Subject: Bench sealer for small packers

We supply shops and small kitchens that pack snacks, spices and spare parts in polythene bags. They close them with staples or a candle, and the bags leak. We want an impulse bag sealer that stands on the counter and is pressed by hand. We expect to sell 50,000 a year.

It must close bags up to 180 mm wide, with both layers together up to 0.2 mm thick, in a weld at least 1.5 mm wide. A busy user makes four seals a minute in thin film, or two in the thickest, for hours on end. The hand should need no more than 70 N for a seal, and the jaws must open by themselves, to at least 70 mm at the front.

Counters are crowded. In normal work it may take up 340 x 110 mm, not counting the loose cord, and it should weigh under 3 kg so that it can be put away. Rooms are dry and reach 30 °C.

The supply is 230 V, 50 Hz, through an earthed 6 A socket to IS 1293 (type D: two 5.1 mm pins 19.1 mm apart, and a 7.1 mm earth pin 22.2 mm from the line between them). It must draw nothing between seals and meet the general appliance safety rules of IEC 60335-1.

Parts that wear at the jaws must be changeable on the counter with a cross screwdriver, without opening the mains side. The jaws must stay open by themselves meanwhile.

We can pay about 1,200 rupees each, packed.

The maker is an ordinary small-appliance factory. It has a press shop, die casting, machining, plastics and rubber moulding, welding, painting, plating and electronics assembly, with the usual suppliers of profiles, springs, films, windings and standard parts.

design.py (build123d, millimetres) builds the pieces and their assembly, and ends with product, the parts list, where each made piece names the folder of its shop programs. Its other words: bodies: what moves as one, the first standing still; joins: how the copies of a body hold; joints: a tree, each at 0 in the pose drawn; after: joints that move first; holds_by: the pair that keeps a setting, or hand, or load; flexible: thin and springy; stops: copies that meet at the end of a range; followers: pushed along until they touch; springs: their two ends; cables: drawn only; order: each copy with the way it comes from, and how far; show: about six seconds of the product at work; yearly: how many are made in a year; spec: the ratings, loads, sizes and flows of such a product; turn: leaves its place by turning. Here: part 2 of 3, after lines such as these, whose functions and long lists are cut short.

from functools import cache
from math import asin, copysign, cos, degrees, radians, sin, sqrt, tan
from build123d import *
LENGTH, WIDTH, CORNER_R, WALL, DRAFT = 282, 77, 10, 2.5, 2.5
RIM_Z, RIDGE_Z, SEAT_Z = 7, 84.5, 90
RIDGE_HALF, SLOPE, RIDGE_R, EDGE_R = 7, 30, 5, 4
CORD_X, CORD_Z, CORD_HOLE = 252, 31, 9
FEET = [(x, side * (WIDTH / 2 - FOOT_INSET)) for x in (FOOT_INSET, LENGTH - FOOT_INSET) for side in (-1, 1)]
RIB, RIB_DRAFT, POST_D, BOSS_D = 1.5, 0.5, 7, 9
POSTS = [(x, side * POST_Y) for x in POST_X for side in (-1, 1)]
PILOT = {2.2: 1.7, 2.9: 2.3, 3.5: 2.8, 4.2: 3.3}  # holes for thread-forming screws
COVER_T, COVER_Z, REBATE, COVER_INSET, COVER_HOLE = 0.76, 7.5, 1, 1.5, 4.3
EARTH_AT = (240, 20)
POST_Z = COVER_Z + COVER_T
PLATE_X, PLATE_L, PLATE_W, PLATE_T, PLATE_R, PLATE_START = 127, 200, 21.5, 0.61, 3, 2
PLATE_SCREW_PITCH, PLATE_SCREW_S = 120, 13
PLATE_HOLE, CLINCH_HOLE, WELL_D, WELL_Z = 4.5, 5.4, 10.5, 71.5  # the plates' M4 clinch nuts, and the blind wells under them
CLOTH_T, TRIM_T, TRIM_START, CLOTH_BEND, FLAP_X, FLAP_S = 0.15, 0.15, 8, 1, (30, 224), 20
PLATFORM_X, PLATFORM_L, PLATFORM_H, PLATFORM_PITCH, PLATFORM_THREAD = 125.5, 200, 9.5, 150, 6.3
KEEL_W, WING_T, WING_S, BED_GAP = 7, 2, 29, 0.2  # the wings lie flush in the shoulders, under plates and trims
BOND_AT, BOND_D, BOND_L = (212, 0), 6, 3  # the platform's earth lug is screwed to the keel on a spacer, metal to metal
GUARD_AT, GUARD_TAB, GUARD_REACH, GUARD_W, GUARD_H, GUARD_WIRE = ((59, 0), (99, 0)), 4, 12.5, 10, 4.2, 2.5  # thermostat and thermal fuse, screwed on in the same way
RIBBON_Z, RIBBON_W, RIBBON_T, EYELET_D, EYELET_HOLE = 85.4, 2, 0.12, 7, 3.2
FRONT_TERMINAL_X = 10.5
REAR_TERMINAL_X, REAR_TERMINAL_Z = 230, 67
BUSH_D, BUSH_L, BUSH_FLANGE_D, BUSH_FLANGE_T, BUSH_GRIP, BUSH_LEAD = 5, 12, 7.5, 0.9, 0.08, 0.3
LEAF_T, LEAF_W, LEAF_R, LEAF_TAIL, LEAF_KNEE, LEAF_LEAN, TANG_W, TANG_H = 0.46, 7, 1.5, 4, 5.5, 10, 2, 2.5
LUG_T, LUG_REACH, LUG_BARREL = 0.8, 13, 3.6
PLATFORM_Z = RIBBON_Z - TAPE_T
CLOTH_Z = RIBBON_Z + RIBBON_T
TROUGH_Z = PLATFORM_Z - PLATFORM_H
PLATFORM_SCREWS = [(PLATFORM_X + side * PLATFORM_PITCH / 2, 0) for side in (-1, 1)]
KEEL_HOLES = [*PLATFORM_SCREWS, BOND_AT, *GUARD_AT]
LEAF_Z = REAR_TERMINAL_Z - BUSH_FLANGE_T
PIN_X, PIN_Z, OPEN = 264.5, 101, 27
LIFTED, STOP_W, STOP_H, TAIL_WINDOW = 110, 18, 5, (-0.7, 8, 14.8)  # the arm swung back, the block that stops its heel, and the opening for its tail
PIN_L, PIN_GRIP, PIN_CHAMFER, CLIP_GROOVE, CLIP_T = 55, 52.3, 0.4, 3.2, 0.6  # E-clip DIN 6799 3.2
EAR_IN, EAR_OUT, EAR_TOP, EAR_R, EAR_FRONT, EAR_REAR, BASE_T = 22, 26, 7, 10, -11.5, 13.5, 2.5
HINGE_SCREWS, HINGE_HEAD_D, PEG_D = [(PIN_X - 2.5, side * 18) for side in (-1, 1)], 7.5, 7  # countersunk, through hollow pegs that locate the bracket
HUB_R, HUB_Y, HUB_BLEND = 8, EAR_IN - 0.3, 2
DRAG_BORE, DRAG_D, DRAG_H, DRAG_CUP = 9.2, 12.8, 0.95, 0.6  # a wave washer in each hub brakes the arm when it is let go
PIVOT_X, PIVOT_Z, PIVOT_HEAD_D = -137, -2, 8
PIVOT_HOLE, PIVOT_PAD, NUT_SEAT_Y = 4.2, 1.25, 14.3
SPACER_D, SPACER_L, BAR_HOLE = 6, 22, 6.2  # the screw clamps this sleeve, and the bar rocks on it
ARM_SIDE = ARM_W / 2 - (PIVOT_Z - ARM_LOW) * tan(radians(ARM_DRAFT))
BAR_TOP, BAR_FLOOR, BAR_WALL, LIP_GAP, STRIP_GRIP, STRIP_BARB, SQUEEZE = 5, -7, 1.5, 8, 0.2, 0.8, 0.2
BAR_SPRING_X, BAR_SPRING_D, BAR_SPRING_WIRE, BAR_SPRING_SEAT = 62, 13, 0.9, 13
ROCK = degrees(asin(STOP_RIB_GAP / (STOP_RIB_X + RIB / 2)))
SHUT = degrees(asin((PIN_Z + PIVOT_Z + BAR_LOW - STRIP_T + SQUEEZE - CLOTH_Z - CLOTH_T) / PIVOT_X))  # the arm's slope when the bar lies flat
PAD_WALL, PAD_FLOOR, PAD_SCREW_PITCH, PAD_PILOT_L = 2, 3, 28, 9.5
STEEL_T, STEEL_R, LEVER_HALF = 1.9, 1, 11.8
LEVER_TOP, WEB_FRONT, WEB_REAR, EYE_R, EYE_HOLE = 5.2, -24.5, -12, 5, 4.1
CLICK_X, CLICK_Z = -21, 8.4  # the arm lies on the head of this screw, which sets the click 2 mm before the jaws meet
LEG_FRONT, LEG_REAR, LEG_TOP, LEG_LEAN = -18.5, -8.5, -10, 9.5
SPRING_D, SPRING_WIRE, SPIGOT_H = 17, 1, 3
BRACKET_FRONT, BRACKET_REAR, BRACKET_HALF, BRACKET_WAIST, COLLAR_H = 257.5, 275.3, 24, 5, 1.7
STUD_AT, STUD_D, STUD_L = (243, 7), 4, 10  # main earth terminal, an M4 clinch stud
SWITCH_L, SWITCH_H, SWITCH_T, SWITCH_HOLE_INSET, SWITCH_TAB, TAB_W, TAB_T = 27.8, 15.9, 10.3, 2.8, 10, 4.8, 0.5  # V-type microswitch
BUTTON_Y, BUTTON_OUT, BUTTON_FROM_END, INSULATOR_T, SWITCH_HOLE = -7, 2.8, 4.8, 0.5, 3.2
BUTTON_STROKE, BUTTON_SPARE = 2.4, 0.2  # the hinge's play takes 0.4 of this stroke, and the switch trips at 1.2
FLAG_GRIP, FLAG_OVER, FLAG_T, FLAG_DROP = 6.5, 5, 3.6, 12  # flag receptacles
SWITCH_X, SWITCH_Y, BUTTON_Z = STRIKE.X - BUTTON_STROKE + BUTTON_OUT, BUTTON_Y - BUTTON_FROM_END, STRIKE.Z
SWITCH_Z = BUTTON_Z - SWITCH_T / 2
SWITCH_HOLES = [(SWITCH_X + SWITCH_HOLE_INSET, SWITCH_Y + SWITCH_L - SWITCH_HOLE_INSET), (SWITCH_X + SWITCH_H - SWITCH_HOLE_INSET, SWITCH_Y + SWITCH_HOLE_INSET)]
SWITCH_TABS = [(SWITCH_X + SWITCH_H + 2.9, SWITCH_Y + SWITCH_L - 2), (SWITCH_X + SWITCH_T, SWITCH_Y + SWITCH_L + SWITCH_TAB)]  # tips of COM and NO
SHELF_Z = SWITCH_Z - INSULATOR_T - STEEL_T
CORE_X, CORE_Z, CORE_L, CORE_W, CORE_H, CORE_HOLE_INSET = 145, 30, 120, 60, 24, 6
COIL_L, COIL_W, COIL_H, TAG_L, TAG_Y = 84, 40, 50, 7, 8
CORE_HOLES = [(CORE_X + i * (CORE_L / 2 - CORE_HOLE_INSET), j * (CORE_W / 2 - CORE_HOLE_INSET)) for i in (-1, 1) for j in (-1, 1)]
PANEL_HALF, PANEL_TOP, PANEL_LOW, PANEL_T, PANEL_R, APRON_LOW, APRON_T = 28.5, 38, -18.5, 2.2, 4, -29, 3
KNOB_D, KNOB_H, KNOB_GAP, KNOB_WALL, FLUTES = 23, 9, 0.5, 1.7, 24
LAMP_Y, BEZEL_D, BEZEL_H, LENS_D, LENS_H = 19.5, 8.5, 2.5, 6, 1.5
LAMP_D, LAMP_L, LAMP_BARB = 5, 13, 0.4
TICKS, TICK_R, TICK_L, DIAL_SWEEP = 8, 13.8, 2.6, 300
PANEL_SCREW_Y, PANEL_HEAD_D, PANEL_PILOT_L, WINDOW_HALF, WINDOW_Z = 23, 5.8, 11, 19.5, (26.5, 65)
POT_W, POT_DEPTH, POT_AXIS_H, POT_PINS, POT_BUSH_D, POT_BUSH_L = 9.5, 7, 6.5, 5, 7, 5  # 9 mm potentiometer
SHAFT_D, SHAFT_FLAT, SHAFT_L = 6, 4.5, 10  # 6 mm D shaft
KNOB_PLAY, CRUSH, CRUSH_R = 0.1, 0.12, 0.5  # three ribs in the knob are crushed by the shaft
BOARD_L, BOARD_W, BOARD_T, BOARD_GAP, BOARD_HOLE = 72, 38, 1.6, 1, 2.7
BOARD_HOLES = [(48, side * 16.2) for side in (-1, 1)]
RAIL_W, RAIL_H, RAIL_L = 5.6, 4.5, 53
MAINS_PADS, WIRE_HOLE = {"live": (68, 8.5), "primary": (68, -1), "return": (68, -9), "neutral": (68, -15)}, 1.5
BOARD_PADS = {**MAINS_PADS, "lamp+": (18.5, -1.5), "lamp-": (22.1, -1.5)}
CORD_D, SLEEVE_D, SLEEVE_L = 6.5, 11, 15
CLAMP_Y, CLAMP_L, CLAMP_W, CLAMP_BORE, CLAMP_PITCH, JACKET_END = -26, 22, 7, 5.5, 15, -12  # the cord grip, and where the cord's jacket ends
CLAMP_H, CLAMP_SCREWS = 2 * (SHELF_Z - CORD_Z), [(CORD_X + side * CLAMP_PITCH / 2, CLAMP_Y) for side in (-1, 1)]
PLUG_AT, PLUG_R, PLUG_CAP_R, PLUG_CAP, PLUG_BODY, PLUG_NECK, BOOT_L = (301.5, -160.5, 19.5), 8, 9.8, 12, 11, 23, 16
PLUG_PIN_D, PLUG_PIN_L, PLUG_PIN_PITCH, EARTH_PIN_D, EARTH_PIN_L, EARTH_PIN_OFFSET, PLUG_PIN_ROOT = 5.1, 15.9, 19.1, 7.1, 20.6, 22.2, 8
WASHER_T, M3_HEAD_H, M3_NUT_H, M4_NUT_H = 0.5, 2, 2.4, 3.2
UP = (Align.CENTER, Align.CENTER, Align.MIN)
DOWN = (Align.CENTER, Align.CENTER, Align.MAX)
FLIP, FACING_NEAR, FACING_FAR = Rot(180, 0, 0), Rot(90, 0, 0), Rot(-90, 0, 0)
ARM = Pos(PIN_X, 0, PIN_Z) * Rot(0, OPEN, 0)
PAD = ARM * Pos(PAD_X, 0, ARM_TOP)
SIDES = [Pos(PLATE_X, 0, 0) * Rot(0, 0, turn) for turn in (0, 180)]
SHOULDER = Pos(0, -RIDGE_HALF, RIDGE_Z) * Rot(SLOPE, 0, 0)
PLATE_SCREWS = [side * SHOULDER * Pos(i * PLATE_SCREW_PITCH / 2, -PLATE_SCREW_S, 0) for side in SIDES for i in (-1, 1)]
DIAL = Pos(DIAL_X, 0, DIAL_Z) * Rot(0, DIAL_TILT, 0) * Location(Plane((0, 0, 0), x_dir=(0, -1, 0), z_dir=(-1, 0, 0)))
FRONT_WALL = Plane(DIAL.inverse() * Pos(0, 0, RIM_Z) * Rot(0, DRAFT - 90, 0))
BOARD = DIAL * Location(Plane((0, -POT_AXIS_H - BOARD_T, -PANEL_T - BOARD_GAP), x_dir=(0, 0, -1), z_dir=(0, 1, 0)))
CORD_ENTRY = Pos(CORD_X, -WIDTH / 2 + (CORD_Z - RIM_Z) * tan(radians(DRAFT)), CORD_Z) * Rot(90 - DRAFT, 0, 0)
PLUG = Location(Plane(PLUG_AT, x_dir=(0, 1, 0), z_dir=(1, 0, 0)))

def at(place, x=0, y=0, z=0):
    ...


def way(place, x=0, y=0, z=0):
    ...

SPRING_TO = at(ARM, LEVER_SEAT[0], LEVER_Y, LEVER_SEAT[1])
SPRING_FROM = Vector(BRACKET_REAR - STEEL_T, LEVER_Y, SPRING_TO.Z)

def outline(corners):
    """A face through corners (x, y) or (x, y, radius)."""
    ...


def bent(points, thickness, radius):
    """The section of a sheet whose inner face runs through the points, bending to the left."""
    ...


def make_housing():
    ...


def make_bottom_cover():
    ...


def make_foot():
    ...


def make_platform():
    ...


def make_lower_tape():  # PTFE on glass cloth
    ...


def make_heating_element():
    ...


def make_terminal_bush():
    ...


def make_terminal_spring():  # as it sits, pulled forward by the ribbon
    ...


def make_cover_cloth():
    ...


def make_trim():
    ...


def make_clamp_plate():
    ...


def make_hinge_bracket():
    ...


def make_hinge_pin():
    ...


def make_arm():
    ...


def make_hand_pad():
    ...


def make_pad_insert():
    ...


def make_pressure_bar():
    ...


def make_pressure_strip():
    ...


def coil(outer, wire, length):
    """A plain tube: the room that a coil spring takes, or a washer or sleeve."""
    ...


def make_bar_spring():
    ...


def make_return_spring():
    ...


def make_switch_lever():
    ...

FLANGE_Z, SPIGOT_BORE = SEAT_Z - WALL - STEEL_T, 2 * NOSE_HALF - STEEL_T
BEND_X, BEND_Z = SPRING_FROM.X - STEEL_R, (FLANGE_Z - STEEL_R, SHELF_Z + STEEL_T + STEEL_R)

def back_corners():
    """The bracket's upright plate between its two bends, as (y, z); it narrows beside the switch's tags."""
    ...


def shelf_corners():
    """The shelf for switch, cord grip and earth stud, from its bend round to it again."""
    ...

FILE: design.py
def make_switch_bracket():
    top, back = SHELF_Z + STEEL_T, SPRING_FROM.X
    with BuildPart() as bracket:
        with BuildSketch(Plane.XZ):
            add(bent([(BEND_X - 1, top), (back, top), (back, FLANGE_Z), (BRACKET_FRONT, FLANGE_Z)], STEEL_T, STEEL_R))
        extrude(amount=BRACKET_HALF, both=True)
        with BuildSketch(Plane.YZ.offset(BRACKET_REAR)):
            add(outline([*back_corners()[:4], (BRACKET_WAIST, SHELF_Z), (WIDTH, SHELF_Z), (WIDTH, BEND_Z[0])]))
        extrude(amount=BEND_X - 1 - BRACKET_REAR, mode=Mode.SUBTRACT)
        with BuildSketch(Plane.XY.offset(SHELF_Z)):
            add(outline(shelf_corners()))
            with Locations(*SWITCH_HOLES, *CLAMP_SCREWS):
                Circle(3 / 2, mode=Mode.SUBTRACT)  # M3
            with Locations(STUD_AT):
                Circle(STUD_D / 2, mode=Mode.SUBTRACT)
        extrude(amount=STEEL_T)
        collars = [(Pos(x, y, FLANGE_Z) * FLIP, 4, COLLAR_H) for x, y in HINGE_SCREWS]  # tapped M4
        for place, bore, height in (*collars, (Pos(SPRING_FROM) * Rot(0, -90, 0), SPIGOT_BORE, SPIGOT_H)):  # the last centres the spring
            with Locations(place):
                Cylinder((bore + STEEL_T) / 2, height, align=UP)
                Hole(bore / 2, 2 * STEEL_T)
    return bracket.part

def insulator_corners():
    x0, y0, x1, y1 = SWITCH_X - 0.5, SWITCH_Y - 1.5, BEND_X, SWITCH_Y + SWITCH_L + 4
    return [(x0, y0, 1), (x1, y0, 1), (x1, BRACKET_WAIST + 3, 1), (x1 - 8, BRACKET_WAIST + 3, 1), (x1 - 8, y1, 1), (x0, y1, 1)]


def make_insulator():
    with BuildPart() as insulator:
        with BuildSketch():
            add(outline(insulator_corners()))
            with Locations(SWITCH_HOLES):
                Circle(SWITCH_HOLE / 2, mode=Mode.SUBTRACT)
        extrude(amount=INSULATOR_T)
    return insulator.part


def make_microswitch():  # it lies flat, across the housing
    x, y = SWITCH_TABS[0]
    with BuildPart() as switch:
        with BuildSketch(Plane.XY.offset(SWITCH_Z)):
            with Locations((SWITCH_X + SWITCH_H / 2, SWITCH_Y + SWITCH_L / 2)):
                RectangleRounded(SWITCH_H, SWITCH_L, 2)
            with Locations(SWITCH_HOLES):
                Circle(3.1 / 2, mode=Mode.SUBTRACT)
        extrude(amount=SWITCH_T)
        with Locations(Pos(0, 0, BUTTON_Z)):
            with Locations(SWITCH_TABS):
                Box(TAB_T, SWITCH_TAB, TAB_W, align=(Align.CENTER, Align.MAX, Align.CENTER))
            with Locations((x + TAB_T / 2, y - SWITCH_TAB)):  # COM leaves the long side and is bent toward the end
                Box(4, TAB_T, TAB_W, align=(Align.MAX, Align.MAX, Align.CENTER))
            with Locations((SWITCH_X, BUTTON_Y)):
                Box(2 * (BUTTON_OUT + BUTTON_STROKE + BUTTON_SPARE), 2.9, 4.3, mode=Mode.SUBTRACT)
    return switch.part


def make_switch_button():
    with BuildPart() as button:
        with Locations((SWITCH_X, BUTTON_Y, BUTTON_Z)):
            Box(2 * BUTTON_OUT, 2.8, 4.2)
        fillet(button.edges().filter_by(Axis.Z).group_by(Axis.X)[0], 1.2)
    return button.part


def make_receptacle():  # from the tip of its tag, with the wire's barrel downward
    with BuildPart() as flag:
        with BuildSketch(Plane.YZ):
            add(outline([(-FLAG_GRIP, FLAG_T), (-FLAG_GRIP, -FLAG_T), (0, -FLAG_T), (0, -FLAG_DROP), (FLAG_OVER, -FLAG_DROP), (FLAG_OVER, FLAG_T, 1.5)]))
        extrude(amount=FLAG_T / 2, both=True)
        Box(TAB_T, FLAG_GRIP, TAB_W, align=(Align.CENTER, Align.MAX, Align.CENTER), mode=Mode.SUBTRACT)
    return flag.part


# ---------------------------------------------------------------- timer

def rail_corners(z):
    """The section of the rail at this depth: flat on top, drafted on its other sides."""
    less, top = (-PANEL_T - z) * tan(radians(RIB_DRAFT)), -POT_AXIS_H - BOARD_T
    return [(BOARD_W / 2 - RAIL_W + less, top), (BOARD_W / 2 - RAIL_W + less, top - RAIL_H + less), (BOARD_W / 2 - less, top - RAIL_H + less), (BOARD_W / 2 - less, top)]


def panel_corners(inset, low):
    half, top = PANEL_HALF - inset, PANEL_TOP - inset
    crest = RIDGE_HALF - 1 - inset * tan(radians(SLOPE / 2))
    eave, r = top - (half - crest) * tan(radians(SLOPE)), PANEL_R - inset
    return [(-half, low + inset, r), (half, low + inset, r), (half, eave, r), (crest, top, r), (-crest, top, r), (-half, eave, r)]


@cache
def panel_hollow():
    with BuildPart() as hollow:
        with BuildSketch(Plane.XY.offset(-PANEL_T)):
            add(outline(panel_corners(PANEL_T, PANEL_LOW)))
        extrude(amount=-12, taper=-1)
    return hollow.part


@cache
def make_timer_panel():
    with BuildPart() as apron:
        with BuildSketch():
            add(outline([(-PANEL_HALF + 0.5, APRON_LOW, PANEL_R), (PANEL_HALF - 0.5, APRON_LOW, PANEL_R), (PANEL_HALF - 0.5, 0), (-PANEL_HALF + 0.5, 0)]))
        extrude(amount=-14, taper=-1)
        split(bisect_by=FRONT_WALL.offset(APRON_T), keep=Keep.BOTTOM)
        fillet(apron.faces().sort_by(Axis.Z)[-1].edges(), 1.5)
    with BuildPart() as panel:
        with BuildSketch():
            add(outline(panel_corners(0, PANEL_LOW)))
        extrude(amount=-14, taper=-1)
        fillet(panel.edges().group_by(Axis.Z)[-1], 2.5)
        add(apron.part)
        split(bisect_by=FRONT_WALL)
        add(panel_hollow(), mode=Mode.SUBTRACT)
        for side in (-1, 1):  # rails under the board
            for z in (-PANEL_T, -PANEL_T - RAIL_L):
                with BuildSketch(Plane.XY.offset(z)):
                    add(outline([(side * x, y) for x, y in rail_corners(z)]))
            loft()
        with Locations(DIAL.inverse() * BOARD), Locations(BOARD_HOLES):
            Cylinder(PILOT[2.2] / 2, RAIL_H, align=DOWN, mode=Mode.SUBTRACT)
        Hole(POT_BUSH_D / 2 + 0.1)
        with Locations((0, LAMP_Y)):
            Cone(BEZEL_D / 2, BEZEL_D / 2 - 0.5, BEZEL_H, align=UP)
        with BuildSketch(Plane.XY.offset(-PANEL_T)), Locations((0, LAMP_Y)):
            Circle(LAMP_D / 2 + 0.02)
        extrude(amount=PANEL_T + BEZEL_H, taper=-1, mode=Mode.SUBTRACT)
        with GridLocations(2 * PANEL_SCREW_Y, 0, 2, 1):
            CounterSinkHole(3.2 / 2, PANEL_HEAD_D / 2, depth=PANEL_T, counter_sink_angle=90)
        with PolarLocations(TICK_R, TICKS, 90 - DIAL_SWEEP / 2, DIAL_SWEEP, endpoint=True):
            Box(TICK_L, 1, 0.3, align=DOWN, mode=Mode.SUBTRACT)
    return panel.part

def d_section(less):
    with BuildSketch() as section:
        Circle(SHAFT_D / 2 - less)
        with Locations((0, SHAFT_D / 2 - SHAFT_FLAT + less)):
            Rectangle(SHAFT_D, SHAFT_D, align=(Align.CENTER, Align.MAX), mode=Mode.SUBTRACT)
    return section.sketch


def make_knob():
    hub, top = POT_BUSH_L - PANEL_T, KNOB_H - KNOB_WALL
    with BuildPart() as knob:
        with BuildSketch():
            Circle(KNOB_D / 2)
        extrude(amount=KNOB_H, taper=3)
        fillet(knob.edges().sort_by(Axis.Z)[-1], 1)
        with PolarLocations(KNOB_D / 2 + 0.4, FLUTES), Locations(Rot(0, -3, 0)):
            Cylinder(0.9, 3 * KNOB_H, mode=Mode.SUBTRACT)
        Cone(KNOB_D / 2 - KNOB_WALL - 0.3, KNOB_D / 2 - KNOB_WALL - 0.7, top, align=UP, mode=Mode.SUBTRACT)
        with BuildSketch(Plane.XY.offset(hub)):
            Circle(SHAFT_D / 2 + KNOB_WALL)
        extrude(amount=top - hub, taper=-1)
        with BuildSketch(Plane.XY.offset(hub)):
            add(d_section(-KNOB_PLAY))
            with PolarLocations(SHAFT_D / 2 - CRUSH + CRUSH_R, 2, 40, 100, endpoint=True):
                Circle(CRUSH_R, mode=Mode.SUBTRACT)
            with Locations((0, SHAFT_D / 2 - SHAFT_FLAT + CRUSH - CRUSH_R)):
                Circle(CRUSH_R, mode=Mode.SUBTRACT)
        extrude(amount=top - hub, mode=Mode.SUBTRACT)
        with Locations((0, KNOB_D / 4, KNOB_H)):  # pointer
            Box(1, KNOB_D / 3, 0.3, align=DOWN, mode=Mode.SUBTRACT)
    return knob.part


POT_HOLES = [(POT_PINS - BOARD_GAP, k * 2.5) for k in (-1, 0, 1)]


def make_timer_board():
    with BuildPart() as board:
        with BuildSketch():
            Rectangle(BOARD_L, BOARD_W, align=(Align.MIN, Align.CENTER))
            with Locations(BOARD_HOLES):
                Circle(BOARD_HOLE / 2, mode=Mode.SUBTRACT)
            with Locations(POT_HOLES):
                Circle(0.5, mode=Mode.SUBTRACT)
            with Locations(*MAINS_PADS.values()):
                Circle(WIRE_HOLE / 2, mode=Mode.SUBTRACT)
        extrude(amount=BOARD_T)
    return board.part


def make_potentiometer():
    with BuildPart() as pot:
        with Locations((0, -POT_AXIS_H, 0)):
            Box(POT_W, POT_AXIS_H + POT_W / 2, POT_DEPTH, align=(Align.CENTER, Align.MIN, Align.MAX))
        Cylinder(POT_BUSH_D / 2, POT_BUSH_L, align=UP)
        with Locations(Plane.XZ.offset(POT_AXIS_H)), Locations([(y, -POT_PINS) for _, y in POT_HOLES]):
            Cylinder(0.45, 3.5, align=UP)
        Cylinder(SHAFT_D / 2 + 0.03, POT_BUSH_L, align=UP, mode=Mode.SUBTRACT)
    return pot.part


def make_potentiometer_shaft():
    with BuildPart() as shaft:
        Cylinder(SHAFT_D / 2, POT_BUSH_L, align=UP)
        with BuildSketch(Plane.XY.offset(POT_BUSH_L)):
            add(d_section(0))
        extrude(amount=SHAFT_L - POT_BUSH_L)
    return shaft.part


def make_lamp():
    """An indicator that snaps in from the front. Its LED lies inside the closed lens, and its leads leave at the far end."""
    body, grip = LAMP_D / 2, -BEZEL_H - PANEL_T
    with BuildPart() as lamp:
        with BuildSketch(Plane.XZ):
            add(outline([(0, LENS_H), (0, -LAMP_L), (body, -LAMP_L), (body, grip - 3), (body + LAMP_BARB, grip), (body, grip), (body, 0), (LENS_D / 2, 0), (LENS_D / 2, LENS_H, 1.2)]))
        revolve(axis=Axis.Z)
        with Locations((0, 0, -LAMP_L)), GridLocations(2.54, 0, 2, 1):
            Box(0.5, 0.5, 3, align=DOWN)
    return lamp.part


# ---------------------------------------------------------------- supply

PRIMARY_TAGS = [(CORE_X - (COIL_L + TAG_L) / 2, side * TAG_Y, CORE_Z - 7) for side in (1, -1)]
SECONDARY_TAGS = [(CORE_X + end * (COIL_L + TAG_L) / 2, TAG_Y, CORE_Z + CORE_H + 7) for end in (-1, 1)]
CORE_TAG = (CORE_X + (CORE_L + TAG_L) / 2, 0, CORE_Z + 5)


def make_transformer():
    with BuildPart() as transformer:
        with Locations((CORE_X, 0, CORE_Z + CORE_H / 2)):
            Box(COIL_L, COIL_W, COIL_H)
            fillet(transformer.edges().filter_by(Axis.X), 8)
            Box(CORE_L, CORE_W, CORE_H)
        with Locations(CORE_HOLES):
            Hole(4.6 / 2, CORE_Z + CORE_H)
        with Locations(*PRIMARY_TAGS, *SECONDARY_TAGS, CORE_TAG):
            Box(TAG_L, 4.8, 0.8)
    return transformer.part


def make_ring_lug(hole):
    with BuildPart() as lug:
        with BuildSketch():
            Circle(hole / 2 + 1.8)
            Rectangle(LUG_REACH - 5, 3, align=(Align.MIN, Align.CENTER))
            Circle(hole / 2, mode=Mode.SUBTRACT)
        extrude(amount=LUG_T)
        with Locations(Pos(LUG_REACH, 0, LUG_BARREL / 2) * Rot(0, 90, 0)):
            Cylinder(LUG_BARREL / 2, 6, align=DOWN)
    return lug.part


def make_platform_guard():  # an insulating case on a metal tab; its two leads leave at the far end
    with BuildPart() as guard:
        with BuildSketch():
            Rectangle(2 * GUARD_TAB, GUARD_W)
            Circle(EYELET_HOLE / 2, mode=Mode.SUBTRACT)
        extrude(amount=LUG_T)
        with Locations((GUARD_TAB, 0, 0)):
            Box(GUARD_REACH - GUARD_TAB, GUARD_W, GUARD_H, align=(Align.MIN, Align.CENTER, Align.MIN))
    return guard.part


def make_cord_clamp():
    with BuildPart() as clamp:
        with BuildSketch():
            SlotOverall(CLAMP_L, CLAMP_W)
            with GridLocations(CLAMP_PITCH, 0, 2, 1):
                Circle(3.4 / 2, mode=Mode.SUBTRACT)
        extrude(amount=CLAMP_H / 2, both=True)
        with Locations(Plane.XZ):
            Hole(CLAMP_BORE / 2)
    return clamp.part


def make_strain_relief():
    with BuildPart() as sleeve:
        with BuildSketch(Plane.XZ):
            add(outline([(CORD_D / 2, -WALL - 4), (CORD_HOLE / 2 - 0.3, -WALL - 4), (CORD_HOLE / 2 + 0.8, -WALL), (CORD_HOLE / 2, -WALL), (CORD_HOLE / 2, 0),
                         (SLEEVE_D / 2, 0), (SLEEVE_D / 2 - 1.2, SLEEVE_L), (CORD_D / 2, SLEEVE_L)]))
            with Locations([(SLEEVE_D / 2 - 1.2 * k / 5, SLEEVE_L * k / 5) for k in range(1, 5)]):
                Circle(0.5, mode=Mode.SUBTRACT)
        revolve(axis=Axis.Z)
    return sleeve.part


PLUG_PINS = [(0, side * PLUG_PIN_PITCH / 2) for side in (-1, 1)]
BOOT = Pos(PLUG_NECK, 0, -PLUG_BODY - 1.5) * Rot(0, 90, 0)


def make_plug():
    earth, neck, wide = -EARTH_PIN_OFFSET, PLUG_NECK, PLUG_PIN_PITCH / 2 + PLUG_CAP_R
    with BuildPart() as plug:
        with BuildSketch(Plane.XY.offset(-PLUG_BODY)):
            add(outline([(earth - PLUG_CAP_R, -8, 7), (-6, -wide, 10), (8, -wide, 10), (neck, -9, 4), (neck, 9, 4), (8, wide, 10), (-6, wide, 10), (earth - PLUG_CAP_R, 8, 7)]))
        extrude(amount=-PLUG_CAP)
        with BuildSketch(Plane.XZ), Locations((-5, 80 - PLUG_BODY - PLUG_CAP)):
            Circle(80)
        extrude(amount=2 * wide, both=True, mode=Mode.INTERSECT)
        fillet(plug.faces().sort_by(Axis.Z)[0].edges(), 3)
        with BuildSketch() as face:
            with Locations(*PLUG_PINS, (earth, 0)):
                Circle(PLUG_R)
            Polygon((earth, -PLUG_R + 1), (0, -PLUG_R - 3), (neck - 1, -PLUG_R), (neck - 1, PLUG_R), (0, PLUG_R + 3), (earth, PLUG_R - 1), align=None)
            fillet(face.vertices().filter_by(lambda v: abs(v.Y) > 1), 2.5)
        extrude(amount=-PLUG_BODY)
        with Locations(BOOT):
            Cone(7, 5, BOOT_L, align=UP)
            with Locations([(0, 0, BOOT_L * k / 4) for k in (1, 2, 3)]):
                Torus(6.5, 0.9, mode=Mode.SUBTRACT)
        with Locations(PLUG_PINS):
            Cylinder(PLUG_PIN_D / 2, PLUG_PIN_ROOT, align=DOWN, mode=Mode.SUBTRACT)
        with Locations((earth, 0)):
            Cylinder(EARTH_PIN_D / 2, PLUG_PIN_ROOT, align=DOWN, mode=Mode.SUBTRACT)
    return plug.part


def make_plug_pin(diameter, length):
    with BuildPart() as pin:
        with Locations((0, 0, length)):
            Cylinder(diameter / 2, length + PLUG_PIN_ROOT, align=DOWN)
        fillet(pin.edges().sort_by(Axis.Z)[-1], diameter / 3)
    return pin.part


# ---------------------------------------------------------------- standard parts

PAN_HEADS = {2.2: (4.2, 1.8), 2.9: (5.5, 2.4), 3: (5.6, 2.4), 3.5: (6.6, 2.9), 4: (8, 3.1), 4.2: (8, 3.5)}


def cross_recess(head):
    with BuildPart() as recess:
        Box(head, head / 8, head)
        Box(head / 8, head, head)
        Cone(head / 12, head * 0.3, head / 4, align=DOWN, mode=Mode.INTERSECT)
    return recess.part


def make_screw(diameter, length, pointed=False):
    head, height = PAN_HEADS[diameter]
    point, tip = (0.8 * diameter, 0.1 * diameter) if pointed else (0.12 * diameter, 0.38 * diameter)
    with BuildPart() as screw:
        with BuildSketch(Plane.XZ):
            add(outline([(0, -length), (tip, -length), (diameter / 2, point - length), (diameter / 2, 0), (head / 2, 0), (head / 2, height, 0.55 * height), (0, height)]))
        revolve(axis=Axis.Z)
        with Locations((0, 0, height)):
            add(cross_recess(head), mode=Mode.SUBTRACT)
    return screw.part


def make_countersunk_screw(diameter, length, head):
    with BuildPart() as screw:
        Cylinder(diameter / 2, length, align=DOWN)
        Cone(diameter / 2, head / 2, (head - diameter) / 2, align=DOWN)
        add(cross_recess(head), mode=Mode.SUBTRACT)
    return screw.part


def make_nut(diameter, across, height, collar=0):
    with BuildPart() as nut:
        with BuildSketch():
            RegularPolygon(across / 2, 6, major_radius=False)
        extrude(amount=height)
        Cylinder(across / 2 - 0.2, height + collar, align=UP)
        Hole(diameter / 2)
    return nut.part


def make_clinch_nut():
    with BuildPart() as nut:
        Cylinder(7.9 / 2, 2, align=UP)
        Cylinder(CLINCH_HOLE / 2, 0.9, align=DOWN)
        Hole(4 / 2)
    return nut.part


def make_stud():  # its head lies flush in the sheet and is left off
    with BuildPart() as stud:
        Cylinder(STUD_D / 2, STUD_L, align=UP)
        chamfer(stud.edges().sort_by(Axis.Z)[-1], 0.45)
    return stud.part


def make_bolt(diameter, length, across, height):
    with BuildPart() as bolt:
        with BuildSketch():
            RegularPolygon(across / 2, 6, major_radius=False)
        extrude(amount=height)
        Cylinder(diameter / 2, length, align=DOWN)
    return bolt.part


def make_spacer(outside, bore, length):
    return coil(outside, (outside - bore) / 2, length)


def make_washer(bore, outside, height=WASHER_T):  # a wave washer, as high as it is fitted
    return coil(outside, (outside - bore) / 2, height)


def make_clip():
    with BuildPart() as clip:
        add(coil(7, (7 - CLIP_GROOVE) / 2, CLIP_T))
        Box(7, CLIP_GROOVE - 0.5, 2, align=(Align.MIN, Align.CENTER, Align.CENTER), mode=Mode.SUBTRACT)
    return clip.part


BAR = ARM * Pos(PIVOT_X, 0, PIVOT_Z)
POT = DIAL * Pos(0, 0, -PANEL_T)
LAMP = DIAL * Pos(0, LAMP_Y, BEZEL_H)
HEATER_LUGS = [Pos(FRONT_TERMINAL_X, 0, RIBBON_Z - BUSH_L) * Rot(0, 0, 90) * FLIP, Pos(REAR_TERMINAL_X, 0, LEAF_Z - LEAF_T) * Rot(0, 0, 180) * FLIP]
TERMINALS = [Pos(FRONT_TERMINAL_X, 0, CLOTH_Z), *[lug * Pos(0, 0, LUG_T) for lug in HEATER_LUGS]]
BOND_LUG = Pos(*BOND_AT, TROUGH_Z - BOND_L) * Rot(0, 0, 90) * FLIP
GUARDS = [Pos(x, y, TROUGH_Z - BOND_L) * Rot(0, 0, turn) * FLIP for (x, y), turn in zip(GUARD_AT, (0, 180))]
UNDER_PLATFORM = [*[Pos(x, y, TROUGH_Z - WALL) * FLIP for x, y in PLATFORM_SCREWS], *[tab * Pos(0, 0, LUG_T) for tab in (BOND_LUG, *GUARDS)]]
ON_SWITCH = [Pos(x, y, SWITCH_Z + SWITCH_T) for x, y in SWITCH_HOLES]
FLAGS = [Pos(x, y, BUTTON_Z) for x, y in SWITCH_TABS]
STUDS = [Pos(*STUD_AT, SHELF_Z) * FLIP, Pos(*EARTH_AT, POST_Z + M4_NUT_H)]
EARTH_LUGS = [*[STUDS[0] * Pos(0, 0, k * LUG_T) * Rot(0, 0, 270 - 45 * k) for k in range(3)], STUDS[1] * Rot(0, 0, 215)]
OVER_LUGS = [stud * Pos(0, 0, count * LUG_T) for stud, count in zip(STUDS, (3, 1))]

if __name__ == "__main__":
    bush, foot, trim, plate, bar_spring = make_terminal_bush(), make_foot(), make_trim(), make_clamp_plate(), make_bar_spring()
    m3_washer, m4_washer, m4_nut, on_washer = make_washer(3.2, 7), make_washer(4.3, 9), make_nut(4, 7, M4_NUT_H), Pos(0, 0, WASHER_T)
    assembly = Compound(children=[
        Location() * make_housing(),  # Housing-1
        Pos(0, 0, COVER_Z) * make_bottom_cover(),  # Bottom cover-1
        *[Pos(x, y, 0) * foot for x, y in FEET],  # Foot
        *[Pos(x, y, COVER_Z) * FLIP * make_screw(3.5, 9.5, True) for x, y in POSTS],  # Cover screw
        Location() * make_platform(),  # Platform-1
        *[place * m3_washer for place in UNDER_PLATFORM],  # Platform washer
        *[place * on_washer * make_screw(3, 8) for place in UNDER_PLATFORM],  # Platform screw
        *[tab * FLIP * make_spacer(BOND_D, EYELET_HOLE, BOND_L) for tab in (BOND_LUG, *GUARDS)],  # Platform spacer
        BOND_LUG * make_ring_lug(3.2),  # Platform lug-1
        GUARDS[0] * make_platform_guard(),  # Thermostat-1
        GUARDS[1] * make_platform_guard(),  # Thermal fuse-1
        Pos(PLATFORM_X, 0, PLATFORM_Z) * make_lower_tape(),  # Lower tape-1
        Pos(0, 0, RIBBON_Z) * make_heating_element(),  # Heating element-1
        Pos(FRONT_TERMINAL_X, 0, RIBBON_Z) * bush,  # Terminal bush-1
        Pos(REAR_TERMINAL_X, 0, LEAF_Z) * FLIP * bush,  # Terminal bush-2
        Pos(REAR_TERMINAL_X, 0, LEAF_Z - LEAF_T) * make_terminal_spring(),  # Terminal spring-1
        *[place * m3_washer for place in TERMINALS],  # Terminal washer
        *[place * on_washer * make_screw(3, 6) for place in TERMINALS],  # Terminal screw
        *[lug * make_ring_lug(3.2) for lug in HEATER_LUGS],  # Heater lug
        Location() * make_cover_cloth(),  # Cover cloth-1
        *[side * trim for side in SIDES],  # Trim
        *[side * SHOULDER * Pos(0, -PLATE_SCREW_S, TRIM_T + CLOTH_T) * plate for side in SIDES],  # Clamp plate
        *[place * Pos(0, 0, TRIM_T + CLOTH_T + PLATE_T) * make_screw(4, 6) for place in PLATE_SCREWS],  # Plate screw
        *[place * Pos(0, 0, -WING_T) * FLIP * make_clinch_nut() for place in PLATE_SCREWS],  # Plate nut
        Pos(PIN_X, 0, PIN_Z) * make_hinge_bracket(),  # Hinge bracket-1
        *[Pos(x, y, SEAT_Z + BASE_T) * make_countersunk_screw(4, 10, HINGE_HEAD_D) for x, y in HINGE_SCREWS],  # Hinge screw
        *[ARM * facing * Pos(0, 0, HUB_Y - DRAG_CUP) * make_washer(DRAG_BORE, DRAG_D, DRAG_H) for facing in (FACING_NEAR, FACING_FAR)],  # Hinge washer
        Pos(PIN_X, 0.15 - EAR_OUT, PIN_Z) * FACING_NEAR * make_hinge_pin(),  # Hinge pin-1
        Pos(PIN_X, 0.15 - EAR_OUT + PIN_GRIP, PIN_Z) * FACING_FAR * Rot(0, 0, 90) * make_clip(),  # Hinge clip-1
        ARM * make_arm(),  # Arm-1
        PAD * make_hand_pad(),  # Hand pad-1
        PAD * make_pad_insert(),  # Pad insert-1
        *[PAD * Pos(i * PAD_SCREW_PITCH / 2, 0, PAD_FLOOR + PAD_WALL) * make_screw(3.5, 13, True) for i in (-1, 1)],  # Pad screw
        BAR * make_pressure_bar(),  # Pressure bar-1
        BAR * make_pressure_strip(),  # Pressure strip-1
        *[BAR * Pos(i * BAR_SPRING_X, 0, BAR_FLOOR) * bar_spring for i in (-1, 1)],  # Bar spring
        BAR * Pos(0, -SPACER_L / 2, 0) * FACING_FAR * make_spacer(SPACER_D, PIVOT_HOLE, SPACER_L),  # Pivot spacer-1
        BAR * Pos(0, -ARM_SIDE, 0) * FACING_NEAR * make_countersunk_screw(4, 35, PIVOT_HEAD_D),  # Pivot screw-1
        BAR * Pos(0, NUT_SEAT_Y, 0) * FACING_FAR * make_nut(4, 7, M4_NUT_H, 1.8),  # Pivot nut-1
        ARM * make_switch_lever(),  # Switch lever-1
        ARM * Pos(CLICK_X, 0, CLICK_Z - M3_HEAD_H) * make_bolt(3, 8, 5.5, M3_HEAD_H),  # Click screw-1
        ARM * Pos(CLICK_X, 0, LEVER_TOP - STEEL_T) * FLIP * make_nut(3, 5.5, M3_NUT_H),  # Click nut-1

        Pos(SPRING_FROM) * Rot(0, -90, 0) * make_return_spring(),  # Return spring-1
        Location() * make_switch_bracket(),  # Switch bracket-1
        Pos(0, 0, SHELF_Z + STEEL_T) * make_insulator(),  # Insulator-1
        Location() * make_microswitch(),  # Microswitch-1
        Location() * make_switch_button(),  # Switch button-1
        *[place * m3_washer for place in ON_SWITCH],  # Switch washer
        *[place * on_washer * make_screw(3, 14) for place in ON_SWITCH],  # Switch screw
        *[place * make_receptacle() for place in FLAGS],  # Receptacle
        Location() * make_transformer(),  # Transformer-1

        *[Pos(x, y, CORE_Z) * FLIP * make_screw(4.2, 38, True) for x, y in CORE_HOLES],  # Transformer screw
        DIAL * make_timer_panel(),  # Timer panel-1
        *[DIAL * Pos(i * PANEL_SCREW_Y, 0, 0) * make_countersunk_screw(2.9, 9.5, PANEL_HEAD_D - 0.3) for i in (-1, 1)],  # Panel screw
        BOARD * make_timer_board(),  # Timer board-1
        *[BOARD * Pos(x, y, BOARD_T) * make_screw(2.2, 6.5, True) for x, y in BOARD_HOLES],  # Board screw
        POT * make_potentiometer(),  # Potentiometer-1
        POT * make_potentiometer_shaft(),  # Potentiometer shaft-1
        DIAL * make_nut(POT_BUSH_D, 10, 2),  # Potentiometer nut-1
        DIAL * Pos(0, 0, KNOB_GAP) * make_knob(),  # Knob-1
        LAMP * make_lamp(),  # Lamp-1
        STUDS[0] * Pos(0, 0, -STEEL_T) * make_stud(),  # Earth stud-1
        Pos(*EARTH_AT, COVER_Z) * FLIP * make_screw(4, 10),  # Earth screw-1
        *[place * m4_nut for place in (Pos(*EARTH_AT, POST_Z), *[top * on_washer for top in OVER_LUGS])],  # Earth nut
        *[top * m4_washer for top in OVER_LUGS],  # Earth washer
        *[lug * make_ring_lug(4.3) for lug in EARTH_LUGS],  # Earth lug
        Pos(CORD_X, CLAMP_Y, CORD_Z) * make_cord_clamp(),  # Cord clamp-1
        *[Pos(x, y, SHELF_Z - CLAMP_H) * FLIP * make_screw(3, 12) for x, y in CLAMP_SCREWS],  # Cord clamp screw
        CORD_ENTRY * make_strain_relief(),  # Strain relief-1
        PLUG * make_plug(),  # Plug-1
        *[PLUG * Pos(x, y) * make_plug_pin(PLUG_PIN_D, PLUG_PIN_L) for x, y in PLUG_PINS],  # Plug pin
        PLUG * Pos(-EARTH_PIN_OFFSET, 0) * make_plug_pin(EARTH_PIN_D, EARTH_PIN_L),  # Plug earth pin-1
    ])


def cable(diameter, finish, *points):
    """A cable on the frame that runs smoothly through the points."""
    points = [Vector(p) for p in points]
    ways = [(b - a).normalized() for a, b in zip([points[0], *points], [*points[1:], points[-1]])]
    return {"d": diameter, "finish": finish, "through": [["frame", p, w] for p, w in zip(points, ways)]}


def from_pad(name):
    return [at(BOARD, *BOARD_PADS[name], z) for z in (BOARD_T, BOARD_T + 5)]


def with_slack(name, more=0):
    """From a pad, with a loop that lets the timer be drawn out to change its fuse."""
    y = BOARD_PADS[name][1]
    return [*from_pad(name), (57, y, 42), (48 - more, y, 50), (56, y, 55), (73, y, 51), (79, y, 34)]


def into(lug):
    return [at(lug, LUG_REACH + x, 0, LUG_BARREL / 2) for x in (4, 0)]


def from_guard(guard, y):
    return [at(guard, GUARD_REACH + x, y, GUARD_H / 2) for x in (0, 5)]


def copies(name, count):
    return [f"{name}-{k + 1}" for k in range(count)]


def put(what, direction, travel=30):
    return {"put": [what] if isinstance(what, str) else what, "from": direction, "travel": travel}


def made(folder, material, finish, **more):
    return {"folder": folder, "material": material, "finish": finish, **more}


def thread(diameter, pitch, start, end, male=True):
    return {"male": male, "d": diameter, "pitch": pitch, "from": start, "to": end}


ABOVE, BELOW, NEAR, FAR = (0, 0, 1), (0, 0, -1), (0, -1, 0), (0, 1, 0)
ARM_UP, DIAL_OUT, LEAF_UP = way(ARM, z=1), way(DIAL, z=1), Vector(sin(radians(LEAF_LEAN)), 0, cos(radians(LEAF_LEAN)))
CORD_END, TAG_ENDS = (CORD_X, JACKET_END, CORD_Z), [[at(flag, 0, FLAG_OVER / 2, -FLAG_DROP - z) for z in (4, 0)] for flag in FLAGS]
CORD_LIES = [(262, -69, 29), (262, -98, 27), (258, -131, 31), (261, -163, 39), (272, -185, 45), (289, -197, 46), (304, -191, 43), (310, -174, 40), (308, -145, 31),
             (302, -116, 19), (299, -79, 17), (302, -52, 22), (311, -34, 25), (320, -30, 26), (328, -43, 27), (330, -72, 28), (324, -111, 31), (314, -149, 39),
             (313, -180, 46), (319, -196, 38), (325, -204, 24), (328, -204, 11), (328, -182, 4), (326, -150, 4), (330, -121, 4), (341, -91, 4), (347, -69, 4),
             (343, -52, 4), (330, -46, 4), (316, -53, 4), (308, -78, 4), (307, -108, 4), (312, -137, 4), (310, -169, 4), (303, -188, 4), (290, -196, 4),
             (274, -188, 4), (267, -164, 4), (271, -134, 4), (284, -109, 4), (299, -87, 6), (309, -67, 12), (312, -44, 12), (306, -27, 15), (293, -28, 23),
             (280, -45, 29), (275, -67, 29), (279, -91, 25), (287, -112, 21)]
SWITCH_UNIT, POT_UNIT, PLUG_UNIT = "microswitch V type 250 V 16 A, pin plunger, normally open, 4.8 mm tags", "rotary potentiometer 9 mm 250k, insulating bush and 6 mm D shaft 10 mm long", "moulded plug type D 6 A on cord 3 x 0.75 mm2"
DARK = "#45465a plastic"

product = {
    "name": "Hand impulse bag sealer, 200 mm",
    "yearly": 50000,
    "pieces": {
        "Housing": made("housing", "PC-ABS V0", "#f01408 plastic"),
        "Bottom cover": made("bottom_cover", "galvanised steel DX51D", "zinc steel"),
        "Foot": made("foot", "rubber", "dark grey rubber"),
        "Platform": made("platform", "aluminium 6063-T6", "aluminium", threads=[thread(3, 0.5, (x, y, TROUGH_Z), (x, y, TROUGH_Z + PLATFORM_THREAD), False) for x, y in KEEL_HOLES]),
        "Terminal bush": made("terminal_bush", "brass C360", "brass"),
        "Terminal spring": made("terminal_spring", "phosphor bronze", "nickel", flexible=True),
        "Cover cloth": made("cover_cloth", "PTFE", "#ead6dc plastic"),  # PTFE on glass cloth
        "Trim": made("trim", "PC", "#3c3c4c plastic"),
        "Clamp plate": made("clamp_plate", "stainless steel 304", "stainless steel"),
        "Hinge bracket": made("hinge_bracket", "PA6-GF30", DARK),
        "Hinge pin": made("hinge_pin", "cold-heading steel C10C", "zinc steel"),
        "Arm": made("arm", "ABS", "#ebe5d0 plastic"),
        "Hand pad": made("hand_pad", "ABS", DARK),
        "Pad insert": made("pad_insert", "ABS", "#ff4a08 plastic"),
        "Pressure bar": made("pressure_bar", "aluminium 6063-T6", "aluminium"),
        "Pressure strip": made("pressure_strip", "silicone", "#2c3860 rubber"),
        "Bar spring": made("bar_spring", "spring steel", "zinc steel"),
        "Switch lever": made("switch_lever", "steel DC01", "zinc steel"),
        "Return spring": made("return_spring", "spring steel", "zinc steel"),
        "Switch bracket": made("switch_bracket", "steel DC01", "zinc steel"),
        "Insulator": made("insulator", "PC V0", "black plastic"),
        "Timer panel": made("timer_panel", "ABS V0", DARK),
        "Knob": made("knob", "ABS", DARK),
        "Timer board": made("timer_board", "FR4", "green"),
        "Heating element": {"bought": "sealer element 200 x 2 mm, nichrome ribbon with brass ends and eyelets, 0.92 ohm 12 V 157 W", "material": "stainless steel 304", "finish": "stainless steel", "grams": 0.6, "flexible": True},
        "Lower tape": {"bought": "self-adhesive PTFE glass cloth tape, 3/8 inch wide, 0.18 thick, 260 C", "material": "PTFE", "finish": "#e6d8d8 plastic", "grams": 0.7},  # PTFE on glass cloth
        "Transformer": {"bought": "safety transformer 230 V to 12 V, 200 VA impulse duty, with thermal fuse and earth tag", "material": "steel", "finish": "dark grey paint", "grams": 1500},
        "Thermostat": {"bought": "thermostat 85 +/- 3 C, opens on rise, closes again near 65 C, 250 V 5 A, insulated case on M3 tab, with leads", "material": "PBT-GF30", "finish": "black plastic", "grams": 1.5},
        "Thermal fuse": {"bought": "thermal fuse 121 C, 250 V 10 A, insulated case on M3 tab, with leads", "material": "PBT-GF30", "finish": "white plastic", "grams": 1},
        "Microswitch": {"bought": SWITCH_UNIT, "material": "PBT-GF30", "finish": "black plastic", "grams": 6},
        "Switch button": {"bought": SWITCH_UNIT, "material": "PBT-GF30", "finish": "red plastic", "grams": 0.2},
        "Potentiometer": {"bought": POT_UNIT, "material": "PBT-GF30", "finish": "green plastic", "grams": 3, "threads": [thread(POT_BUSH_D, 0.75, (0, 0, 0), (0, 0, POT_BUSH_L))]},
        "Potentiometer shaft": {"bought": POT_UNIT, "material": "PBT-GF30", "finish": "black plastic", "grams": 0.4},
        "Potentiometer nut": {"bought": "panel nut M7x0.75", "material": "steel", "finish": "zinc steel", "grams": 0.7, "threads": [thread(POT_BUSH_D, 0.75, (0, 0, 0), (0, 0, 2), False)]},
        "Receptacle": {"bought": "insulated flag receptacle 4.8 x 0.5, spring clip, 0.75 mm2", "material": "brass", "finish": "white plastic", "grams": 0.8},  # brass in a nylon sleeve
        "Lamp": {"bought": "snap-in panel indicator 5 mm, red LED 2 V in a closed lens, insulated for 250 V", "material": "PC", "finish": "red plastic", "grams": 0.5},
        "Strain relief": {"bought": "cord strain relief grommet for 6.5 mm cord, 9 mm hole", "material": "rubber", "finish": "#3a3440 rubber", "grams": 1},
        "Cord clamp": {"bought": "two-screw nylon cord grip for 6.5 mm cord, ribbed, holes 15 apart", "material": "PA6", "finish": "white plastic", "grams": 1.2},  # it squeezes the cord by 1; saddle and bar are drawn as one
        "Plug": {"bought": PLUG_UNIT, "material": "PVC", "finish": DARK, "grams": 40},
        "Plug pin": {"bought": PLUG_UNIT, "material": "brass", "finish": "nickel", "grams": 4},
        "Plug earth pin": {"bought": PLUG_UNIT, "material": "brass", "finish": "nickel", "grams": 9},
        "Heater lug": {"bought": "crimp ring terminal M3, 2.5 mm2", "material": "copper", "finish": "tin", "grams": 0.8},
        "Earth lug": {"bought": "crimp ring terminal M4, 0.75 mm2", "material": "copper", "finish": "tin", "grams": 0.8},
        "Platform lug": {"bought": "crimp ring terminal M3, 0.75 mm2", "material": "copper", "finish": "tin", "grams": 0.6},
        "Platform spacer": {"bought": "round spacer 6 x 3.2 x 3", "material": "brass", "finish": "nickel", "grams": 0.5},
        "Pivot screw": {"bought": "countersunk cross screw ISO 7046 M4x35", "material": "steel", "finish": "brass", "grams": 3.5, "threads": [thread(4, 0.7, (0, 0, -2), (0, 0, -35))]},
        "Panel screw": {"bought": "countersunk tapping screw ISO 7050 ST2.9x9.5", "material": "steel", "finish": "blackened steel", "grams": 0.5, "threads": [thread(2.9, -1.1, (0, 0, -1.5), (0, 0, -9.5))]},
        "Hinge screw": {"bought": "countersunk cross screw ISO 7046 M4x10", "material": "steel", "finish": "zinc steel", "grams": 1.1, "threads": [thread(4, 0.7, (0, 0, -2), (0, 0, -10))]},
        "Hinge washer": {"bought": "wave spring washer 9.2 x 12.8 x 0.15, 1.8 high, 25 N at 0.95", "material": "spring steel", "finish": "blackened steel", "grams": 0.1},
        "Pivot spacer": {"bought": "round spacer 6 x 4.2 x 22", "material": "brass", "finish": "nickel", "grams": 2.7},
        "Pivot nut": {"bought": "ISO10511 M4"},
        "Cover screw": {"bought": "TAPPING 3.5x9.5"},
        "Pad screw": {"bought": "TAPPING 3.5x13"},
        "Plate screw": {"bought": "ISO7045 M4x6"},
        "Plate nut": {"bought": "CLINCH M4"},
        "Transformer screw": {"bought": "TAPPING 4.2x38"},
        "Board screw": {"bought": "TAPPING 2.2x6.5"},
        "Platform screw": {"bought": "ISO7045 M3x8"},
        "Platform washer": {"bought": "DIN137 M3"},
        "Terminal screw": {"bought": "ISO7045 M3x6", "material": "brass", "finish": "brass"},
        "Terminal washer": {"bought": "DIN137 M3", "material": "phosphor bronze", "finish": "brass"},
        "Switch screw": {"bought": "ISO7045 M3x14"},
        "Switch washer": {"bought": "DIN137 M3"},
        "Click screw": {"bought": "ISO4017 M3x8"},
        "Click nut": {"bought": "ISO4032 M3"},
        "Cord clamp screw": {"bought": "ISO7045 M3x12"},
        "Hinge clip": {"bought": "DIN6799 3.2"},
        "Earth stud": {"bought": "STUD M4x10"},
        "Earth screw": {"bought": "ISO7045 M4x10"},
        "Earth washer": {"bought": "DIN137 M4"},
        "Earth nut": {"bought": "ISO4032 M4"},
    },
    "bodies": {
        "frame": ["Housing-1"],
        "arm": ["Arm-1", "Hand pad-1", "Pad insert-1", *copies("Pad screw", 2), "Pivot screw-1", "Pivot spacer-1", "Pivot nut-1", *copies("Hinge washer", 2)],
        "lever": ["Switch lever-1", "Click screw-1", "Click nut-1"],
        "bar": ["Pressure bar-1", "Pressure strip-1", *copies("Bar spring", 2)],
        "button": ["Switch button-1"],
        "knob": ["Knob-1", "Potentiometer shaft-1"],
    },
    "joins": [
        ["Terminal bush-1", "Housing-1", "press"], ["Terminal bush-2", "Housing-1", "press"],  # their knurl stands 0.15 proud and is drawn plain
        ["Lower tape-1", "Platform-1", "glue"], ["Trim-1", "Housing-1", "glue"], ["Trim-2", "Housing-1", "glue"],  # all three are self-adhesive
        ["Pad insert-1", "Hand pad-1", "snap"], ["Pressure strip-1", "Pressure bar-1", "snap"], ["Knob-1", "Potentiometer shaft-1", "press"],
        ["Potentiometer-1", "Timer board-1", "solder"], ["Lamp-1", "Timer panel-1", "snap"], ["Strain relief-1", "Housing-1", "snap"],
        *[[foot, "Bottom cover-1", "snap"] for foot in copies("Foot", 4)],
        *[[nut, "Platform-1", "press"] for nut in copies("Plate nut", 4)], ["Earth stud-1", "Switch bracket-1", "press"],
        *[[flag, "Microswitch-1", "clamp"] for flag in copies("Receptacle", 2)],
    ],
    "joints": [
        {"name": "press", "type": "hinge", "on": "frame", "moves": "arm", "at": at(ARM), "axis": FAR, "range": [SHUT - OPEN, LIFTED - OPEN], "after": {"rock": -SHUT}},  # the bar rocks flat as it lands, not before
        {"name": "prop", "type": "hinge", "on": "frame", "moves": "lever", "at": at(ARM), "axis": FAR, "range": [SHUT - OPEN, 0]},
        {"name": "rock", "type": "hinge", "on": "arm", "moves": "bar", "at": at(BAR), "axis": FAR, "range": [-ROCK, ROCK]},
        {"name": "click", "type": "slide", "on": "frame", "moves": "button", "at": (SWITCH_X, BUTTON_Y, BUTTON_Z), "axis": (1, 0, 0), "range": [0, BUTTON_STROKE + BUTTON_SPARE]},
        {"name": "dial", "type": "hinge", "on": "frame", "moves": "knob", "at": at(DIAL), "axis": -DIAL_OUT, "range": [-DIAL_SWEEP / 2, DIAL_SWEEP / 2], "holds_by": ["Potentiometer shaft-1", "Potentiometer-1"]},
    ],
    "stops": [
        {"joint": "prop", "at": 0, "between": ["Switch lever-1", "Housing-1"]},
        {"joint": "press", "at": LIFTED - OPEN, "between": ["Arm-1", "Hinge bracket-1"]},
        {"joint": "press", "at": SHUT - OPEN, "between": ["Pressure strip-1", "Cover cloth-1"]},
        *[{"joint": "rock", "at": end, "between": ["Pressure bar-1", "Arm-1"]} for end in (-ROCK, ROCK)],
    ],
    "followers": [
        {"joint": "prop", "between": ["Click screw-1", "Arm-1"], "toward": 1},
        {"joint": "click", "between": ["Switch button-1", "Switch lever-1"], "toward": -1},
    ],
    "springs": [
        {"copy": "Return spring-1", "from": ["frame", SPRING_FROM], "to": ["lever", SPRING_TO]},
        *[{"copy": name, "from": ["bar", at(BAR, i * BAR_SPRING_X, 0, BAR_FLOOR)], "to": ["arm", at(BAR, i * BAR_SPRING_X, 0, BAR_SPRING_SEAT)]} for name, i in zip(copies("Bar spring", 2), (-1, 1))],
    ],
    "cables": [
        cable(CORD_D, "#34384a rubber", CORD_END, (CORD_X, CLAMP_Y, CORD_Z), at(CORD_ENTRY), at(CORD_ENTRY, z=SLEEVE_L), *CORD_LIES, at(PLUG * BOOT, z=BOOT_L)),
        cable(2.2, "brown plastic", CORD_END, (254, -5, 29), (260, 5, 25), (267, 13, 23), *TAG_ENDS[0]),  # live to the switch; it is the first core to go taut
        cable(2.2, "brown plastic", *TAG_ENDS[1][::-1], (255, 31, 21), (238, 29, 20), (225, 18, 20), (210, 18, 19), (190, 26, 18), (100, 26, 18), (84, 28, 22), (79, 28, 36), (78, 26, 54), (78, 10, 68), *from_guard(GUARDS[0], -GUARD_WIRE)[::-1]),  # switch to thermostat
        cable(2.2, "brown plastic", *from_guard(GUARDS[0], GUARD_WIRE), *from_guard(GUARDS[1], -GUARD_WIRE)[::-1]),  # thermostat to thermal fuse
        cable(2.2, "brown plastic", *from_guard(GUARDS[1], GUARD_WIRE), (78, 2, 61), *with_slack("live", 6)[-2::-1]),  # thermal fuse to the timer's fuse
        cable(2.2, "blue plastic", CORD_END, (249, -6, 28), (242, -7, 23), (225, -16, 19), (205, -21, 19), (178, -26, 18), (105, -26, 18), (84, -20, 24), *with_slack("neutral")[::-1]),  # neutral
        cable(2.2, "red plastic", *with_slack("primary"), (86, 6, 24), PRIMARY_TAGS[0]),
        cable(2.2, "blue plastic", *with_slack("return"), (86, -8, 24), PRIMARY_TAGS[1]),
        cable(3.4, "white plastic", SECONDARY_TAGS[0], (80, 8, 61), (36, 11, 63), (21, 19, 66), (13, 22, 69), *into(HEATER_LUGS[0])),
        cable(3.4, "white plastic", SECONDARY_TAGS[1], (201, 7, 61), *into(HEATER_LUGS[1])),
        cable(2.2, "#9ac020 plastic", CORD_END, (253, -6, 26), (254, -9, 18), (261, -16, 14), (270, -12, 14), (271, 0, 14), (262, 10, 16), (253, 20, 22), (248, 28, 29), *into(EARTH_LUGS[0])),  # earth to the bracket's stud, with a spare loop
        cable(2.2, "#9ac020 plastic", *into(EARTH_LUGS[1])[::-1], (223, 17, 28), (212, 8, 23), (198, 3, 18), (195, 12, 13), (208, 13, 12), (219, 7.5, 13), *into(EARTH_LUGS[3])),  # to the cover, with slack
        cable(2.2, "#9ac020 plastic", *into(EARTH_LUGS[2])[::-1], (218, 3, 33), CORE_TAG),  # to the core
        cable(2.2, "#9ac020 plastic", CORE_TAG, (211, 5, 43), (212, 17, 54), (212, 21, 64), *into(BOND_LUG)),  # and on to the platform
        cable(1, "red plastic", *from_pad("lamp+"), at(LAMP, 1.27, -3, -LAMP_L - 8), at(LAMP, 1.27, 0, -LAMP_L - 3)),
        cable(1, "black plastic", *from_pad("lamp-"), at(LAMP, -1.27, -3, -LAMP_L - 8), at(LAMP, -1.27, 0, -LAMP_L - 3)),
    ],
    "order": [
        put("Housing-1", ABOVE),
        {"group": "platform", "steps": [
            put("Platform-1", ABOVE), *[put(nut, way(place, z=-1), 8) for nut, place in zip(copies("Plate nut", 4), PLATE_SCREWS)]]},
        put("@platform", ABOVE),
        put("Terminal bush-1", ABOVE),
        put([*copies("Platform spacer", 3), "Terminal bush-2"], BELOW, 80),
        put(["Platform lug-1", "Thermostat-1", "Thermal fuse-1"], BELOW, 80),
        put(copies("Platform washer", 5), BELOW, 80),
        put(copies("Platform screw", 5), BELOW, 80),
        {"put": ["Terminal spring-1"], "path": [-25 * LEAF_UP, (0, 0, -60)]},

        put(copies("Heater lug", 2), BELOW, 80),
        put(["Terminal washer-2", "Terminal washer-3"], BELOW, 80),
        put(["Terminal screw-2", "Terminal screw-3"], BELOW, 80),
        put("Lower tape-1", ABOVE),
        put("Heating element-1", LEAF_UP),
        put("Terminal washer-1", ABOVE),
        put("Terminal screw-1", ABOVE),
        put(copies("Trim", 2), ABOVE),
        put("Cover cloth-1", ABOVE),
        *[step for k, side in enumerate(SIDES) for out in [way(side * SHOULDER, z=1)]
          for step in (put(f"Clamp plate-{k + 1}", out), put(copies("Plate screw", 4)[2 * k:2 * k + 2], out))],
        {"group": "lever", "steps": [put("Switch lever-1", ARM_UP), put("Click screw-1", ARM_UP), put("Click nut-1", -ARM_UP, 15)]},
        {"put": ["@lever"], "turn": {"at": at(ARM), "axis": FAR, "angle": -OPEN - LEG_LEAN}, "path": [(-11, 0, 0), (0, 0, 80)]},
        {"group": "switch", "steps": [
            put("Switch bracket-1", ABOVE), put("Earth stud-1", ABOVE),
            *[{"put": what, "path": [(0, 0, 15), (-40, 0, 0)]} for what in (["Insulator-1"], ["Microswitch-1", "Switch button-1"], copies("Switch washer", 2), copies("Switch screw", 2))],
            put("Receptacle-2", FAR)]},
        put("@switch", BELOW, 90),
        {"put": ["Hinge bracket-1"], "path": [(0, 0, WALL), (35, 0, 0)]},
        put(copies("Hinge screw", 2), ABOVE),
        {"group": "bar", "steps": [put("Pressure bar-1", ARM_UP), put("Pressure strip-1", -ARM_UP), put("Pivot spacer-1", NEAR)]},
